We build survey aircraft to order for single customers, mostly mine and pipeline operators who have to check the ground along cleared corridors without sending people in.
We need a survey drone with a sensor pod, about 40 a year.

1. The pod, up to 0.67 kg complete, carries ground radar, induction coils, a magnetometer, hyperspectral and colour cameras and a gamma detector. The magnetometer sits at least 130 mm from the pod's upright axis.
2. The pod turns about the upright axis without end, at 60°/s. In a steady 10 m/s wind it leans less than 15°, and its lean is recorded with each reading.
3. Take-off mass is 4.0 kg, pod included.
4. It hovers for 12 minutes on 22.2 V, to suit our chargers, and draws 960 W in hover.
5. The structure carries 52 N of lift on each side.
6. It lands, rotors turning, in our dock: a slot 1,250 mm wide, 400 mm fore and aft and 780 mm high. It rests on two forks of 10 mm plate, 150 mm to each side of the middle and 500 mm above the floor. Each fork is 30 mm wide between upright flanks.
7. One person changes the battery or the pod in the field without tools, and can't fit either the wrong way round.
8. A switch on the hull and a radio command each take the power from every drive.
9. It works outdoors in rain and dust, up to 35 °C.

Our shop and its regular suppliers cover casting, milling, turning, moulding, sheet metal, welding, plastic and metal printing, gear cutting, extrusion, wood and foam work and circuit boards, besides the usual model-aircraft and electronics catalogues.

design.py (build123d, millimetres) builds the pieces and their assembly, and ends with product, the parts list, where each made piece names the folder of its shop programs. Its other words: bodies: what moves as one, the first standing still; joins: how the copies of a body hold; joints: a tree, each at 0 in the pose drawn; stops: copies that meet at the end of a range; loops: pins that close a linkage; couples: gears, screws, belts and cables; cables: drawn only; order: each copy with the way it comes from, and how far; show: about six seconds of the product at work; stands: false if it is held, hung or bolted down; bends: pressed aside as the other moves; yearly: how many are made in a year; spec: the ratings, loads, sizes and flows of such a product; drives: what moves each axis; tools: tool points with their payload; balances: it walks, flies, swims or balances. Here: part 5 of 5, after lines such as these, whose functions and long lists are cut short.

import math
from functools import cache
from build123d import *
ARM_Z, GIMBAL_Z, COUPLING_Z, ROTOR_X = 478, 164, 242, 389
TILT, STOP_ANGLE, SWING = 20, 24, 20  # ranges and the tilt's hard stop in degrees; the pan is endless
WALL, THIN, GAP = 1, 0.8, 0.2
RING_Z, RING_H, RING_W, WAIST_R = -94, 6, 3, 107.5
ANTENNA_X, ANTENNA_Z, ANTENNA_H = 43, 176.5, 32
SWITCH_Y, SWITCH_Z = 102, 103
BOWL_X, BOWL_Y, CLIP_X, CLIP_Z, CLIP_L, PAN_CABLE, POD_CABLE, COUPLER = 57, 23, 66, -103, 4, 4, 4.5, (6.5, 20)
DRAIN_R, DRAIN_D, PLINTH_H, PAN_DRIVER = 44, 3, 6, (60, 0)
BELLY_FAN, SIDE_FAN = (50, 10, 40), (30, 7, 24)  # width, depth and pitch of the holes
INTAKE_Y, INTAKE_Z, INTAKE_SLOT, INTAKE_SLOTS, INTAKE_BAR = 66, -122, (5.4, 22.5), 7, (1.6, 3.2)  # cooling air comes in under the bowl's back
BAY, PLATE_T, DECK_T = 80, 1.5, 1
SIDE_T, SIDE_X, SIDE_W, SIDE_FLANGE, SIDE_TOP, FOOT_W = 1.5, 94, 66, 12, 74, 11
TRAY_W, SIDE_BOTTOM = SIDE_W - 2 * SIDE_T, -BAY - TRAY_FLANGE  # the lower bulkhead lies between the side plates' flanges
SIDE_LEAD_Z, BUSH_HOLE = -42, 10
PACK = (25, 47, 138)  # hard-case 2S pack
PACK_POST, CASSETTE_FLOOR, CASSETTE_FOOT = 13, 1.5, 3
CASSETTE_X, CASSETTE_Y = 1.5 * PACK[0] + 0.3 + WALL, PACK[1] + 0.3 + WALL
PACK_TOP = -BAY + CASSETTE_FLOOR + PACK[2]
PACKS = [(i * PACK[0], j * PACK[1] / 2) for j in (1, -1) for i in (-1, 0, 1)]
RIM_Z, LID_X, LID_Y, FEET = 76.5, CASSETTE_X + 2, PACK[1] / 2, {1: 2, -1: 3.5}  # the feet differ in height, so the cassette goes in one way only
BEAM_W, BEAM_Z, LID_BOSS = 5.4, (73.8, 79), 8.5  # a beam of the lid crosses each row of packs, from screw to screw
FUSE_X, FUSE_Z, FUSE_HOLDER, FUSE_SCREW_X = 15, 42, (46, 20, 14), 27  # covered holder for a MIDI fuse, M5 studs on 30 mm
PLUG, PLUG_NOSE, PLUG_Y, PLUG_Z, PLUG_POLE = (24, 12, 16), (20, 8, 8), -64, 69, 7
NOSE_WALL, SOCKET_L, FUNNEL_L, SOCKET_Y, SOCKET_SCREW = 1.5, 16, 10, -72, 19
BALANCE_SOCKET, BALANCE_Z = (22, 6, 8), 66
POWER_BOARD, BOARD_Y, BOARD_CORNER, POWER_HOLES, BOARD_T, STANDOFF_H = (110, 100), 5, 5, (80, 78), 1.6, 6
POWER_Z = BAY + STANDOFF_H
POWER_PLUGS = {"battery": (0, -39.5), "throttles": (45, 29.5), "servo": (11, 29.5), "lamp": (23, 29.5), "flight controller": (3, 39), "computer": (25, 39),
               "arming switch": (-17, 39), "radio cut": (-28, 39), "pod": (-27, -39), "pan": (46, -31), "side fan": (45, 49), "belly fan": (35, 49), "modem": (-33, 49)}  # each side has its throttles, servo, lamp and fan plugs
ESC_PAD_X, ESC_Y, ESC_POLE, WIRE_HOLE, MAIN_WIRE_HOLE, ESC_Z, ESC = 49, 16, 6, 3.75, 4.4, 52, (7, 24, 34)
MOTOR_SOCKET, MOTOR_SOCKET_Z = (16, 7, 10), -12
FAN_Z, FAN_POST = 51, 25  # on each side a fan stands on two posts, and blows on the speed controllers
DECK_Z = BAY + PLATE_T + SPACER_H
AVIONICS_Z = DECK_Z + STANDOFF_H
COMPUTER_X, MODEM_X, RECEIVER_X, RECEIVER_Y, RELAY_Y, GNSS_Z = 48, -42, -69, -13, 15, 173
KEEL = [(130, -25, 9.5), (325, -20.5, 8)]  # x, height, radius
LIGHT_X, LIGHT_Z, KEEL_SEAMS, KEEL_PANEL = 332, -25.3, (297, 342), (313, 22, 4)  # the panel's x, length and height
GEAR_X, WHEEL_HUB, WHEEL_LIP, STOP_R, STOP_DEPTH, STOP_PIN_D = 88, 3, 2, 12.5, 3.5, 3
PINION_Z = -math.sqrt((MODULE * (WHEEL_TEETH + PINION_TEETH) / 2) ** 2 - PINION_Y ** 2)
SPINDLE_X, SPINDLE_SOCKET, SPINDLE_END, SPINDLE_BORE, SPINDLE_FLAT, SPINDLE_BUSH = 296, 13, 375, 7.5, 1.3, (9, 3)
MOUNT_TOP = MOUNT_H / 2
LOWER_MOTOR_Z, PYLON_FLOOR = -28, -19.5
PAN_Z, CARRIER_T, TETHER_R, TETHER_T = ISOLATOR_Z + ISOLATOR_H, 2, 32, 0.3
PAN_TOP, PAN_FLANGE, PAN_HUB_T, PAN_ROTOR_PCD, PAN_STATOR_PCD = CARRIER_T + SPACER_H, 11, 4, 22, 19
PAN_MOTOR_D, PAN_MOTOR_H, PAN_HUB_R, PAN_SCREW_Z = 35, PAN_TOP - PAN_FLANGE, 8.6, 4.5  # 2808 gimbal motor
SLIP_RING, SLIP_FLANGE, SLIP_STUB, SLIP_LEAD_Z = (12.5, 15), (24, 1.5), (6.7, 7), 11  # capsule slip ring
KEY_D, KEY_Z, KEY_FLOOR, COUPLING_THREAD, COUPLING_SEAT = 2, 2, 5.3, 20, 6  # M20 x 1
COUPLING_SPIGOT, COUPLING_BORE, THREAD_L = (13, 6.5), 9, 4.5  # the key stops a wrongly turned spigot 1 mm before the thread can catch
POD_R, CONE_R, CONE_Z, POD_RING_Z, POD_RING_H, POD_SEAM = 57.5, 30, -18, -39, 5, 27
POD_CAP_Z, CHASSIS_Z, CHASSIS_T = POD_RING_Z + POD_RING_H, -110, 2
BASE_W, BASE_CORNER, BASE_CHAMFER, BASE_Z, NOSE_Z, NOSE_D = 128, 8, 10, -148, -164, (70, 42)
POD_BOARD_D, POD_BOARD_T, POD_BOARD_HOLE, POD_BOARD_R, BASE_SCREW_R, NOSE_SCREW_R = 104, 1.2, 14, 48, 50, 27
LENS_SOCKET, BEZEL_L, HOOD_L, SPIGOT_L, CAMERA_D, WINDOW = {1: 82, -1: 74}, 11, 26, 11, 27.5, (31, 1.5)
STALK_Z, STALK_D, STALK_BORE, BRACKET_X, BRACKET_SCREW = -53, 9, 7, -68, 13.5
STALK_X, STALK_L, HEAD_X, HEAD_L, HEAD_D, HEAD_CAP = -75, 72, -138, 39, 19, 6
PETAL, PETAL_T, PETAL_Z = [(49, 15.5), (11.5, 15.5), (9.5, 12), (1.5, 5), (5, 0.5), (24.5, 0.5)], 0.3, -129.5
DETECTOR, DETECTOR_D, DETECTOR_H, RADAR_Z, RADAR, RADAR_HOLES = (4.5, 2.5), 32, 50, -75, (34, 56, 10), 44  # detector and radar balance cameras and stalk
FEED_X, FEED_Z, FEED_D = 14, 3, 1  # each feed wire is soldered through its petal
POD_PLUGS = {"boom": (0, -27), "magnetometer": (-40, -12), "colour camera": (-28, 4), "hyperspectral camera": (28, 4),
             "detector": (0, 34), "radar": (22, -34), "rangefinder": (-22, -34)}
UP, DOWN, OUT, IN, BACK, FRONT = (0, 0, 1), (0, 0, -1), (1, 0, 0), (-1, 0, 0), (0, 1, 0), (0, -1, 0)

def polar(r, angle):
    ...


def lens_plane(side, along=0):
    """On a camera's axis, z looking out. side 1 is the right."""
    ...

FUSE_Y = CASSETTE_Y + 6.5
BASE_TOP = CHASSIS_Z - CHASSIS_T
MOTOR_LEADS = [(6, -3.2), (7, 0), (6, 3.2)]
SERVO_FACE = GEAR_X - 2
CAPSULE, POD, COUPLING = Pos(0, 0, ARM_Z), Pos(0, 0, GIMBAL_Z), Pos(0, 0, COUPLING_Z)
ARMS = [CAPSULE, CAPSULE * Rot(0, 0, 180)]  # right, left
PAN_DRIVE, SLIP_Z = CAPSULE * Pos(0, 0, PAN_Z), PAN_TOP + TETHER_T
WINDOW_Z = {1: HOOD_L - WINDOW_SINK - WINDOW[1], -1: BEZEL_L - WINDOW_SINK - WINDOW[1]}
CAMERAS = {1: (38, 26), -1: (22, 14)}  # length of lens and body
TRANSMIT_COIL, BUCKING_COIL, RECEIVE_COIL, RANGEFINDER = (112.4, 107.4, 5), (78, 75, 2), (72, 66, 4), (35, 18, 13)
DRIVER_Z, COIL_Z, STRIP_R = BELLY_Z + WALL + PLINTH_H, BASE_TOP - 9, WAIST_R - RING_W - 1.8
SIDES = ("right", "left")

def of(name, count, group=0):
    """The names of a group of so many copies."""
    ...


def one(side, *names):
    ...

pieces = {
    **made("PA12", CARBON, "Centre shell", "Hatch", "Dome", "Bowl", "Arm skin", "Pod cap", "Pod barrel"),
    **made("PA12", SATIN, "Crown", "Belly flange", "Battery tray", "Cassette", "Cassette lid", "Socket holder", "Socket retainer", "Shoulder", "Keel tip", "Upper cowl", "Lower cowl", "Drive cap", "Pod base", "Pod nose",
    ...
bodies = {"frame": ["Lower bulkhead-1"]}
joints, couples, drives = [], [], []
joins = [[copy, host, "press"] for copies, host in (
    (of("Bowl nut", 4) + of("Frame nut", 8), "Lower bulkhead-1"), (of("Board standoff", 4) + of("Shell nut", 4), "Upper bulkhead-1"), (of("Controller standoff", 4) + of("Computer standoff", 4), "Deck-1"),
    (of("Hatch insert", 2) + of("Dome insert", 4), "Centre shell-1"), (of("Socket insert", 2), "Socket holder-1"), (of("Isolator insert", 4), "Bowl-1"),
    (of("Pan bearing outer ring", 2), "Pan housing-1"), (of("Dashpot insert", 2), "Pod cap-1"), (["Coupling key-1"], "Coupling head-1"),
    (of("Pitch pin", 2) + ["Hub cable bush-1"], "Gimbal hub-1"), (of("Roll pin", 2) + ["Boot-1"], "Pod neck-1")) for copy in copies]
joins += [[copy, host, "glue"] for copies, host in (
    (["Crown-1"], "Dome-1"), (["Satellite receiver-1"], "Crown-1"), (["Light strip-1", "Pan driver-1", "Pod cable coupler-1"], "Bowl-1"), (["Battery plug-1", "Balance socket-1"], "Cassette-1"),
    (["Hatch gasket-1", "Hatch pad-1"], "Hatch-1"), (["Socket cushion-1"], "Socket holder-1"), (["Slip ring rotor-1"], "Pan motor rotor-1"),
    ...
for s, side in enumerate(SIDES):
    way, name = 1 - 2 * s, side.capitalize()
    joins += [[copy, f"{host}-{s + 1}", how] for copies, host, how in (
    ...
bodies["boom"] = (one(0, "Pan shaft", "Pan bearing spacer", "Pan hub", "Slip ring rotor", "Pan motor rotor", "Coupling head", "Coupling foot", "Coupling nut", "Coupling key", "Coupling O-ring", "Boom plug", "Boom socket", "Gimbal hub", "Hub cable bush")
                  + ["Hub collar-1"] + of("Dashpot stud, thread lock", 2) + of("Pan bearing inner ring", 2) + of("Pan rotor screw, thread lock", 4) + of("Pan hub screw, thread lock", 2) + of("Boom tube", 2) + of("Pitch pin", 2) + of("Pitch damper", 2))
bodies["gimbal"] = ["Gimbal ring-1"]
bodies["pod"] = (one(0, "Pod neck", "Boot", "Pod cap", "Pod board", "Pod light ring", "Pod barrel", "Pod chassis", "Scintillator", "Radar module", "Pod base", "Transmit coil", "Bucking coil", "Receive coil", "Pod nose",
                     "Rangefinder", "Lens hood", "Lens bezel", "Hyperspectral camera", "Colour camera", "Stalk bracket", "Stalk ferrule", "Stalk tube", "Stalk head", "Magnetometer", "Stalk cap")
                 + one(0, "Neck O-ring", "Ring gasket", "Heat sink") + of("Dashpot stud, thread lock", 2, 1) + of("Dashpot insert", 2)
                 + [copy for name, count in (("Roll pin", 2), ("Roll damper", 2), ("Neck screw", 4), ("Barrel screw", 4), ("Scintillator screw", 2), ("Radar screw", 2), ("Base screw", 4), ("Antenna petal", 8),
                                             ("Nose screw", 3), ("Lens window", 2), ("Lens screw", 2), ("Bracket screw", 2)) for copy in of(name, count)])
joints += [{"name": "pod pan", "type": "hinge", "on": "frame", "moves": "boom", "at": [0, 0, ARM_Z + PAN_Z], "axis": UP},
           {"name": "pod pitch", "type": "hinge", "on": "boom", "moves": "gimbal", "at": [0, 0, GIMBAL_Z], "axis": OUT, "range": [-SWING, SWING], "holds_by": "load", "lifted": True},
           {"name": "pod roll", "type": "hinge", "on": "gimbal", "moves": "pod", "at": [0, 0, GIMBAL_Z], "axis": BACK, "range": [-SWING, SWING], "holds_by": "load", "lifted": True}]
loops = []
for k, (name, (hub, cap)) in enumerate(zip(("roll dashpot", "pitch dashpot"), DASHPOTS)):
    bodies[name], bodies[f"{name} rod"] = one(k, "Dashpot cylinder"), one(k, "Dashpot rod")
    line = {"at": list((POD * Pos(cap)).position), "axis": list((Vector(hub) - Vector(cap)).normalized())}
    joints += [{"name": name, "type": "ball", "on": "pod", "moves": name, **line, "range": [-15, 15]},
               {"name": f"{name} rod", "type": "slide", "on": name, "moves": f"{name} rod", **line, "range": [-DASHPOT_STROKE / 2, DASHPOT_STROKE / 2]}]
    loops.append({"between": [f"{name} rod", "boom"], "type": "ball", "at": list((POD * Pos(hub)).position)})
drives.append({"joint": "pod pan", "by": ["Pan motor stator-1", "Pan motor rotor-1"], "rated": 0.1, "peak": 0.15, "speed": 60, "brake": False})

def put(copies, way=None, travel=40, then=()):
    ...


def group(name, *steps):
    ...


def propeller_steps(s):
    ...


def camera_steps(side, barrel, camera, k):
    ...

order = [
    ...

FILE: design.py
    group("upper boom", put("Coupling head-1"), put("Coupling key-1", BACK), put("Coupling O-ring-1", UP), put("Boom tube-1", UP), put("Coupling nut-1", UP, 90)), put("@upper boom", DOWN), put("Boom plug-1", DOWN),
    group("gimbal", put("Gimbal hub-1"), put("Hub cable bush-1", UP), put("Pitch damper-1", OUT), put("Pitch damper-2", IN), put("Gimbal ring-1", UP), put("Pitch pin-1", OUT), put("Pitch pin-2", IN),
          put("Roll damper-1", BACK), put("Roll damper-2", FRONT), put("Pod neck-1", UP), put("Roll pin-1", BACK), put("Roll pin-2", FRONT), put("Boot-1", UP), put("Hub collar-1", UP), put("Neck O-ring-1", DOWN)),
    group("stalk", put("Stalk bracket-1"), put("Stalk ferrule-1", IN), put("Stalk tube-1", IN), put("Stalk head-1", IN), put("Magnetometer-1", IN), put("Stalk cap-1", IN)),
    group("chassis", put("Pod chassis-1"), put("Scintillator-1", UP), put(of("Scintillator screw", 2), DOWN)),
    group("radar", put("Radar module-1"), put("Heat sink-1", BACK), put(of("Radar screw", 2), BACK)),
    group("cap", put("Pod cap-1"), put(of("Dashpot insert", 2), DOWN), put("Pod light ring-1", DOWN)),
    group("base", put("Pod nose-1"), put("Rangefinder-1", UP), put("Pod base-1", UP), put(of("Nose screw", 3), UP, 50), put(["Receive coil-1", "Bucking coil-1"], UP, 50), put("Transmit coil-1", UP),
          put(of("Antenna petal", 4), FRONT), put(of("Antenna petal", 4, 1), BACK)),
    group("pod", put("@gimbal"), put("@cap", DOWN), put(of("Neck screw", 4), DOWN, 50),
          *[put(one(k, "Dashpot cylinder", "Dashpot rod", "Dashpot stud, thread lock") + one(k + 2, "Dashpot stud, thread lock"), DOWN) for k in range(2)], put("Pod board-1", DOWN),
          group("barrel", put("Pod barrel-1"), put("Ring gasket-1", UP), put("@radar", BACK)), put("@barrel", DOWN), put(of("Barrel screw", 4), DOWN, 90),
          *camera_steps(1, "Lens hood", "Hyperspectral camera", 1), *camera_steps(-1, "Lens bezel", "Colour camera", 2), put("@stalk", IN, 60), put(of("Bracket screw", 2), IN, 140),
          put("@chassis", DOWN, 70), put("@base", DOWN), put(of("Base screw", 4), DOWN, 70), put("Boom tube-2", UP),
          group("coupling foot", put("Coupling foot-1"), put("Boom socket-1", UP)), put("@coupling foot", UP)),
    put("@pod", DOWN, 15),
    group("battery", put("Cassette-1"), *[put(copy, UP, 160) for copy in of("Battery pack", 6)], put("Battery plug-1", FRONT),
          put(["Balance socket-1", "Main fuse-1"], BACK), put(of("Fuse screw", 2), BACK), put("Cassette lid-1", UP), put(of("Lid screw", 4), UP)),
    put("@battery", BACK, 200), group("hatch", put("Hatch-1"), put(["Hatch gasket-1", "Hatch pad-1"], FRONT)), put("@hatch", BACK), put(of("Hatch screw", 2), BACK), *propeller_steps(0), *propeller_steps(1),
]


# ---------------------------------------------------------------- cables
# Rails: 22.2 V, 50 A in hover and 105 A for seconds: two strings of three packs, through the 100 A fuse, 6 mm2 wires and the 120 A anti-spark plug to the power board.
#        Each pack's cell taps and thermistor end in the cassette's balance socket, for the charger.
#        On while the battery is in, each through a fuse of its own on the power board:
#        5 V 2 A, for flight alone (0.7 A): a converter for flight controller, radio receiver, relay, satellite receiver and the current sensor;
#        5 V 5 A: a converter for computer, modem and navigation lights, each by its own plug (2.2 A, and 3.5 A while the modem sends a burst). Only signals and ground run from computer to flight controller;
#        22.2 V 0.2 A: the belly fan and the two side fans, each by two cores to a plug of its own.
#        Drive bus 22.2 V: behind the power board's transistor switch. It feeds the speed controllers and, each through a fuse of its own:
#        7.4 V 3 A, twice: a converter for each tilt servo (2.5 A at stall);
#        12 V 2 A: a converter for pan driver, light strip and pod; the pod board makes its own 5 V and 3.3 V.
# Rotor motors: one 40 A speed controller each, fed by two 14 AWG wires. Three thin-wall ETFE phase wires of 14 AWG (2.1 mm2) run through spindle and torque tube, one by one;
#        their crimped contacts then click into a keyed plug, which goes into the controller's socket through the hatch. No brakes, no encoders.
# Tilt servos: driver and encoder inside; a three-core lead to a 3 A plug on the power board.
# Pan motor and encoder: the pan driver, by three phase wires and the encoder's lead; the driver has 12 V and CAN from the power board.
# Stop: the arming switch and the radio relay's contact, in series, hold the transistor switch on. Either one takes the supply from all seven drives.
# Pod: the boom cable carries 12 V, CAN, a sense wire and one shielded USB pair from each camera to the computer. From its coupler in the bowl it goes to the slip ring on the pan motor.
#        The ring's turning lead runs down the boom; its crimped contacts click into the boom plug.
#        The flight controller arms only while the sense wire is closed, because the pod's weight is what the tilting rotors steer against.
#        Sensors and the cameras' supply and triggers: one lead each to the pod board; petals and coils to the radar module.
def lead(d, colour, frame, body, *points):
    """Points are (x, y, z, direction) in the frame; a name among them changes to that body."""
    through = []
    for point in points:
        if isinstance(point, str):
            body = point
            continue
        place = (frame * Pos(*point[:3])).position
        ahead = (frame * Pos(*(Vector(point[:3]) + Vector(point[3]).normalized()))).position - place
        through.append([body, [round(v, 2) for v in place], [round(v, 3) for v in ahead]])
    return {"d": d, "finish": f"{colour} rubber", "through": through}


BOARD_TOP, POST_TOP, ESC_X, POD_BOARD_Z = POWER_Z + BOARD_T, PACK_TOP + 5, SIDE_X - SIDE_T - ESC[0], POD_CAP_Z - POD_BOARD_T
RADAR_Y = POD_R - RADAR[2]
INNER_POST, OUTER_POST = PACK[1] / 2 - PACK_POST, PACK[1] / 2 + PACK_POST
from_board = lambda name, dx=0: (POWER_PLUGS[name][0] + dx, POWER_PLUGS[name][1], BOARD_TOP, UP)
from_pod_board = lambda name: (*POD_PLUGS[name], POD_BOARD_Z, DOWN)

down_the_bay = lambda side, out=0: [(side * (52 - out), -62 - out, BAY, DOWN), (side * (80 - out), -54 - out, -BAY + 4, DOWN)]
down_the_boom = lambda x, y: [(x, y, COUPLING_Z - COUPLING_SEAT - GIMBAL_Z, DOWN), (x, y, -2, DOWN), "pod", (x, y, POD_BOARD_Z - 2, DOWN)]
COUPLER_END, MAIN_WIRE, PHASE_WIRE, LEAD_Z = (-CLIP_X, -BOWL_Y - COUPLER[1] / 2, CLIP_Z, BACK), 5.5, 2.2, BEAM_Z[0] - 3
cables = []
for s, side in enumerate(SIDES):
    arm, way = ARMS[s], 1 - 2 * s
    to_plug = lambda name, high, dx=0: [(POWER_PLUGS[name][0] + dx + 10, way * (POWER_PLUGS[name][1] - 3), BOARD_TOP + high, IN), (POWER_PLUGS[name][0] + dx, way * POWER_PLUGS[name][1], BOARD_TOP, DOWN)]
    for j in (1, -1):
        for k, (x, y) in enumerate(MOTOR_LEADS):
            across, high = polar(PHASE_WIRE + 0.1, j * (150 - 60 * k))
            cables.append(lead(PHASE_WIRE, "black", arm, "frame", (ESC_X + 1.5 - MOTOR_SOCKET[2], j * ESC_Y + 5 * (k - 1), ESC_Z + MOTOR_SOCKET_Z, IN), (62 - 2 * j, j * 8 + 4 * (k - 1), 20, DOWN),
                               (GEAR_X - WHEEL_HUB - 2, across, high, OUT), f"{side} nacelle", (SPINDLE_X, across, high, OUT), (SPINDLE_END + 1, across, high, OUT),
                               *([(ROTOR_X + x - 9, y, -0.5, OUT), (ROTOR_X + x, y, MOUNT_TOP - 1.5, UP)] if j > 0 else [(ROTOR_X + x, y, LOWER_MOTOR_Z + 1.5, DOWN)])))
        for colour, y in (("red", j * (ESC_Y - ESC_POLE)), ("black", j * (ESC_Y + ESC_POLE))):
            cables.append(lead(3.2, colour, arm, "frame", (ESC_X, y, ESC_Z + 12, IN), (ESC_PAD_X, y, POWER_Z, UP)))
        cables.append(lead(1.5, "white", arm, "frame", (ESC_X, j * ESC_Y, ESC_Z + 12, IN), (66, j * ESC_Y, BAY + 4, UP), *to_plug("throttles", 13, 2 * j)))
    cables.append(lead(2, "orange", arm, "frame", (SERVO_FACE - 24, -17.75, PINION_Z, FRONT), (57, -36, 0, UP), (64, -28, BAY, UP), (54, way * 11 - 15, BOARD_TOP + 17, (-1, 0.75 * (way + 1), 0)), *to_plug("servo", 17)))
    cables.append(lead(1.5, "grey", arm, "frame", (LIGHT_X - 1.5, 0, LIGHT_Z + 3.8, IN), (KEEL[1][0] - 10, 0, -21.5, IN), (KEEL[0][0] + 4, 0, -27, IN), (SIDE_X + 6, 0, SIDE_LEAD_Z, IN), (SIDE_X - 8, 0, SIDE_LEAD_Z, IN),
                       (64, 24, SIDE_LEAD_Z, BACK), (60, 42, -10, UP), (64, 28, BAY, UP), (58, way * 8 + 12, BOARD_TOP + 20, (-1, way - 0.5, 0)), *to_plug("lamp", 20)))
    cables.append(lead(1.5, "black", arm, "frame", (SIDE_X - FAN_POST - SIDE_FAN[1] / 2, way * 4, FAN_Z + SIDE_FAN[0] / math.sqrt(2) - 4, (0, way, 1)), (60, way * 4, BOARD_TOP, UP),
                       (52, way * 24, BOARD_TOP + 10, (-0.3, way, 0)), (POWER_PLUGS["side fan"][0], way * POWER_PLUGS["side fan"][1], BOARD_TOP, DOWN)))
for j in (1, -1):
    cables += [lead(4.4, "red", CAPSULE, "frame", (x + 3, j * y, POST_TOP, OUT), (x + PACK[0] - 3, j * y, POST_TOP, OUT)) for x, y in ((-PACK[0], OUTER_POST), (0, INNER_POST))]
    cables.append(lead(MAIN_WIRE, "red" if j > 0 else "black", CAPSULE, "frame", (j * PLUG_POLE, PLUG_Y - SOCKET_L, PLUG_Z, FRONT), (j * PLUG_POLE, PLUG_Y - SOCKET_L - 17.5, PLUG_Z + 17.5, UP),
                       (j * PLUG_POLE, PLUG_Y - SOCKET_L, BOARD_TOP + 17.5, BACK), (j * PLUG_POLE, POWER_PLUGS["battery"][1] - 17.5, BOARD_TOP + 17.5, BACK), (j * PLUG_POLE, POWER_PLUGS["battery"][1], BOARD_TOP, DOWN)))
for k, (x, y) in enumerate(PACKS):
    lane = 1.5 * k - 3.75 + (3 if k > 2 else -3)
    cables.append(lead(1.4, "white", CAPSULE, "frame", (x + math.copysign(5, lane - x), y, PACK_TOP, UP), (lane, y + 12, RIM_Z - 6.5, BACK), (lane, CASSETTE_Y - 7, RIM_Z - 7.5, (0, 1, -0.4)), (lane, CASSETTE_Y, BALANCE_Z, BACK)))
cables += [
    lead(4.4, "black", CAPSULE, "frame", (-PACK[0], INNER_POST - 3, POST_TOP, FRONT), (-PACK[0], 3 - INNER_POST, POST_TOP, FRONT)),
    lead(4.4, "red", CAPSULE, "frame", (PACK[0] + 1, OUTER_POST - 2.8, POST_TOP, (0.4, -1, 0)), (PACK[0] + 8, 0, POST_TOP, FRONT), (PACK[0] + 1, 2.8 - OUTER_POST, POST_TOP, (-0.4, -1, 0))),
    lead(MAIN_WIRE, "black", CAPSULE, "frame", (1.5 - PACK[0], -INNER_POST - 2.6, POST_TOP, (0.7, -1, 0.4)), (-PLUG_POLE, PLUG_Y + PLUG[2], PLUG_Z, FRONT)),
    lead(MAIN_WIRE, "red", CAPSULE, "frame", (PACK[0] - 2, 2.2 - OUTER_POST, POST_TOP, (-0.6, 1, 0.5)), (FUSE_X, -8, LEAD_Z, BACK), (FUSE_X, 38, LEAD_Z, BACK), (FUSE_X, FUSE_Y + 7, FUSE_Z + FUSE_HOLDER[1] / 2, DOWN)),
    lead(MAIN_WIRE, "red", CAPSULE, "frame", (-FUSE_X, FUSE_Y + 7, FUSE_Z + FUSE_HOLDER[1] / 2, UP), (-FUSE_X, 38, LEAD_Z, FRONT), (PLUG_POLE, -22, LEAD_Z - 1, FRONT), (PLUG_POLE, PLUG_Y + PLUG[2], PLUG_Z, FRONT)),
    lead(3, "grey", CAPSULE, "frame", from_board("flight controller"), (2, 39, DECK_Z - 2, UP), (0, 18.5, AVIONICS_Z + 4, FRONT)),
    lead(2.5, "red", CAPSULE, "frame", from_board("computer"), (24, 50, AVIONICS_Z + 8, UP), (23.5, 30, AVIONICS_Z + 26, FRONT), (COMPUTER_X - 24.5, 10, AVIONICS_Z + 9.6, DOWN)),
    lead(2.5, "red", CAPSULE, "frame", from_board("modem"), (*POWER_PLUGS["modem"], DECK_Z - 8, UP), (POWER_PLUGS["modem"][0], 26, DECK_Z + 5, FRONT)),
    lead(1.5, "grey", CAPSULE, "frame", (0, -16, AVIONICS_Z + 6.1, UP), (12, -20, AVIONICS_Z + 20, OUT), (COMPUTER_X - 24.5, -24, AVIONICS_Z + 9.6, DOWN)),
    lead(1.5, "white", CAPSULE, "frame", from_board("radio cut"), (-48, 44, DECK_Z, IN), (RECEIVER_X, RELAY_Y + 10, DECK_Z + 5, FRONT)),
    lead(1.5, "white", CAPSULE, "frame", (RECEIVER_X, RELAY_Y - 10, DECK_Z + 4, FRONT), (RECEIVER_X, RECEIVER_Y + 12, DECK_Z + 4, FRONT)),
    lead(1.5, "white", CAPSULE, "frame", (RECEIVER_X, -5, DECK_Z + 7, UP), (-43, -5, AVIONICS_Z + 20, OUT), (-16, -5, AVIONICS_Z + 6.1, DOWN)),
    lead(2.5, "black", CAPSULE, "frame", (MODEM_X, -26, DECK_Z + 5, FRONT), (0, -62, AVIONICS_Z, OUT), (COMPUTER_X, -42.5, AVIONICS_Z + 0.8, BACK)),
    lead(1.8, "black", CAPSULE, "frame", (-ANTENNA_X, 0, ANTENNA_Z - 9, DOWN), (MODEM_X, 14, DECK_Z + 9, DOWN)),
    lead(1.8, "black", CAPSULE, "frame", (ANTENNA_X, 0, ANTENNA_Z - 9, DOWN), (COMPUTER_X + 2, -12, AVIONICS_Z + 9.6, DOWN)),
    lead(2, "grey", CAPSULE, "frame", (0, 0, GNSS_Z - 9, DOWN), (0, 16, AVIONICS_Z + 6.1, DOWN)),
    lead(2, "red", CAPSULE, "frame", from_board("arming switch"), (-12, 58, SWITCH_Z, BACK), (0, SWITCH_Y - 16, SWITCH_Z, BACK)),
    lead(PAN_CABLE, "grey", CAPSULE, "frame", from_board("pan"), (50, -46, BOARD_TOP + 14, (0.2, -1, 0)), *down_the_bay(1), *[(CLIP_X, k * CLIP_L / 2 - BOWL_Y, CLIP_Z, BACK) for k in (-1, 1)],
         (PAN_DRIVER[0] + 3, -5, DRIVER_Z + 7, DOWN)),
    lead(1.5, "black", CAPSULE, "frame", from_board("belly fan"), (48, 58, BOARD_TOP + 12, (1, 0.5, 0)), (64, 64, BAY, DOWN), (64, INTAKE_Y, -BAY, DOWN), (BELLY_FAN[0] / 2, INTAKE_Y, INTAKE_Z + BELLY_FAN[1] / 2, IN)),
    *[lead(1.4, colour, CAPSULE, "frame", (PAN_DRIVER[0] - 5, 2 * k, DRIVER_Z + 7, UP), (36, 2 * k, PAN_Z + PAN_TOP - 3.5, IN), (*polar(PAN_MOTOR_D / 2, 6 * k), PAN_Z + PAN_TOP - 3.5, IN))
      for k, colour in enumerate(("black", "red", "yellow", "grey"))],
    *[lead(1.2, colour, CAPSULE, "frame", (PAN_DRIVER[0] + 5, y, DRIVER_Z + 7, UP), (SIDE_X - 2, y, SIDE_BOTTOM - 2.5, OUT), (STRIP_R, y, RING_Z + 3, (1, 0, 0.5))) for colour, y in (("red", 0.7), ("black", -0.7))],
    lead(3, "black", CAPSULE, "frame", from_board("pod"), (-39, -50, BOARD_TOP + 16, (-1, -0.9, 0)), *down_the_bay(-1), COUPLER_END),
    lead(3.2, "blue", CAPSULE, "frame", (COMPUTER_X + 15, -42.5, AVIONICS_Z + 0.8, FRONT), (10, -76, AVIONICS_Z - 2, IN), (-25, -74, AVIONICS_Z - 4, IN), *down_the_bay(-1, 4), COUPLER_END),
    lead(POD_CABLE, "black", CAPSULE, "frame", (-CLIP_X, COUPLER[1] / 2 - BOWL_Y, CLIP_Z, BACK), (-48, 3, CLIP_Z + 4, (1, 0, 0.35)), (-SLIP_RING[0] / 2, 0, PAN_Z + SLIP_Z + SLIP_LEAD_Z, OUT)),
    lead(POD_CABLE, "black", CAPSULE, "boom", (0, 0, PAN_Z + SLIP_Z - SLIP_STUB[1], DOWN), (0, 0, COUPLING_Z + COUPLING_SPIGOT[1] + COUPLING_SEAT - ARM_Z, DOWN)),
    lead(3, "black", POD, "boom", *down_the_boom(0, -0.9), (0, POD_PLUGS["boom"][1] / 2, POD_BOARD_Z - 15.5, FRONT), (*POD_PLUGS["boom"], POD_BOARD_Z, UP)),
    lead(2, "grey", POD, "pod", from_pod_board("magnetometer"), (-POD_R + 2, 0, STALK_Z, IN), (STALK_X, 0, STALK_Z, IN), (HEAD_X - 12, 0, STALK_Z, IN)),
    lead(2, "grey", POD, "pod", from_pod_board("detector"), (DETECTOR[0], DETECTOR[1] + 12, CHASSIS_Z + DETECTOR_H, DOWN)),
    lead(4, "grey", POD, "pod", from_pod_board("radar"), (18, -16, RADAR_Z + 23, BACK), (12, RADAR_Y, RADAR_Z + 23, BACK)),
    lead(2, "grey", POD, "pod", from_pod_board("rangefinder"), (-4, -30, CHASSIS_Z, DOWN), (-8, -4, NOSE_Z + WALL + RANGEFINDER[2], DOWN)),
    lead(1.5, "red", POD, "pod", (0, RADAR_Y + 2, RADAR_Z - RADAR[1] / 2, DOWN), (0, TRANSMIT_COIL[1] / 2, COIL_Z + 2.5, (0, 1, -1))),
    lead(1.5, "red", POD, "pod", (3, RADAR_Y + 2, RADAR_Z - RADAR[1] / 2, DOWN), (3, sum(BUCKING_COIL[:2]) / 4, BASE_Z + WALL + BUCKING_COIL[2], DOWN)),
    lead(1.5, "red", POD, "pod", (-3, RADAR_Y + 2, RADAR_Z - RADAR[1] / 2, DOWN), (-3, sum(RECEIVE_COIL[:2]) / 4, BASE_Z + WALL + RECEIVE_COIL[2], DOWN)),
]
for way in (1, -1):
    cables += [lead(1.5, "black", POD, "pod", (side * (9 + 1.5 * high), RADAR_Y, RADAR_Z - 21 - 3 * way, FRONT), (side * (9 + 1.5 * high), 36 + 3 * way, BASE_TOP, DOWN),
                    *[(side * FEED_X, 20, PETAL_Z + high * FEED_Z, FRONT)] * (way < 0), (side * FEED_X, way * 54, PETAL_Z + high * FEED_Z, (0, way, 0)),
                    (side * FEED_X, way * BASE_W / 2, PETAL_Z + high * FEED_Z, (0, way, 0))) for side in (1, -1) for high in (1, -1)]
for side, name in ((1, "hyperspectral camera"), (-1, "colour camera")):
    back = lens_plane(side, LENS_SOCKET[side] + WINDOW_Z[side] - 1.5 - sum(CAMERAS[side]))
    cables.append(lead(2.5, "grey", POD, "pod", from_pod_board(name), (*back.origin, tuple(back.z_dir))))
    cables.append(lead(1.6, "blue", POD, "boom", *down_the_boom(0.85 * side, 1.3), (25 * side, 8, CHASSIS_Z + DETECTOR_H, (0.3 * side, 0, -1)), (*(back.origin - Vector(0, 0, 7)), tuple(back.z_dir))))

SPIN = lambda turns: {f"{side} {level} rotor": 360 * turns for side in SIDES for level in ("upper", "lower")}

product = {
    "name": "Coaxial-rotor survey drone with sensor pod",
    "yearly": 40,
    "pieces": pieces,
    "bodies": bodies,
    "joins": joins,
    "joints": joints,
    "loops": loops,
    "couples": couples,
    "drives": drives,
    "stops": [{"joint": joint, "at": way * SWING, "between": ["Gimbal hub-1", "Pod neck-1"]} for joint in ("pod pitch", "pod roll") for way in (1, -1)],
    "bends": [["Boot-1", copy] for copy in ("Gimbal hub-1", "Hub collar-1", "Hub cable bush-1", "Gimbal ring-1")],
    "cables": cables,
    "order": order,
    "tools": [{"on": "Coupling head-1", "at": [0, 0, COUPLING_Z], "payload_kg": 0.67}],
    "balances": True,
    "stands": False,  # it has no legs: it hovers, or lies with its shoulders' feet in the two forks of a dock
    "show": [{"move": {**SPIN(3), "right tilt": 15, "left tilt": 15, "pod pitch": -12}, "seconds": 1.5, "steady": True},
             {"move": {**SPIN(6), "right tilt": -18, "left tilt": 18, "pod pitch": 0, "pod pan": 120}, "seconds": 1.5, "steady": True},
             {"move": {**SPIN(10), "right tilt": -15, "left tilt": -15, "pod pan": -90, "pod roll": 12}, "seconds": 2, "steady": True},
             {"move": {**SPIN(13), "right tilt": 0, "left tilt": 0, "pod pan": 0, "pod roll": 0}, "seconds": 1.5, "steady": True}],
    "spec": {"grams": 4000, "size": [1108, 215, 686], "volts": 22.2, "watts": 960, "run_hours": 0.2, "use": "outdoor",
             "loads": [{"on": mount, "newtons": 52, "way": UP} for mount in of("Motor mount", 2)]},
}
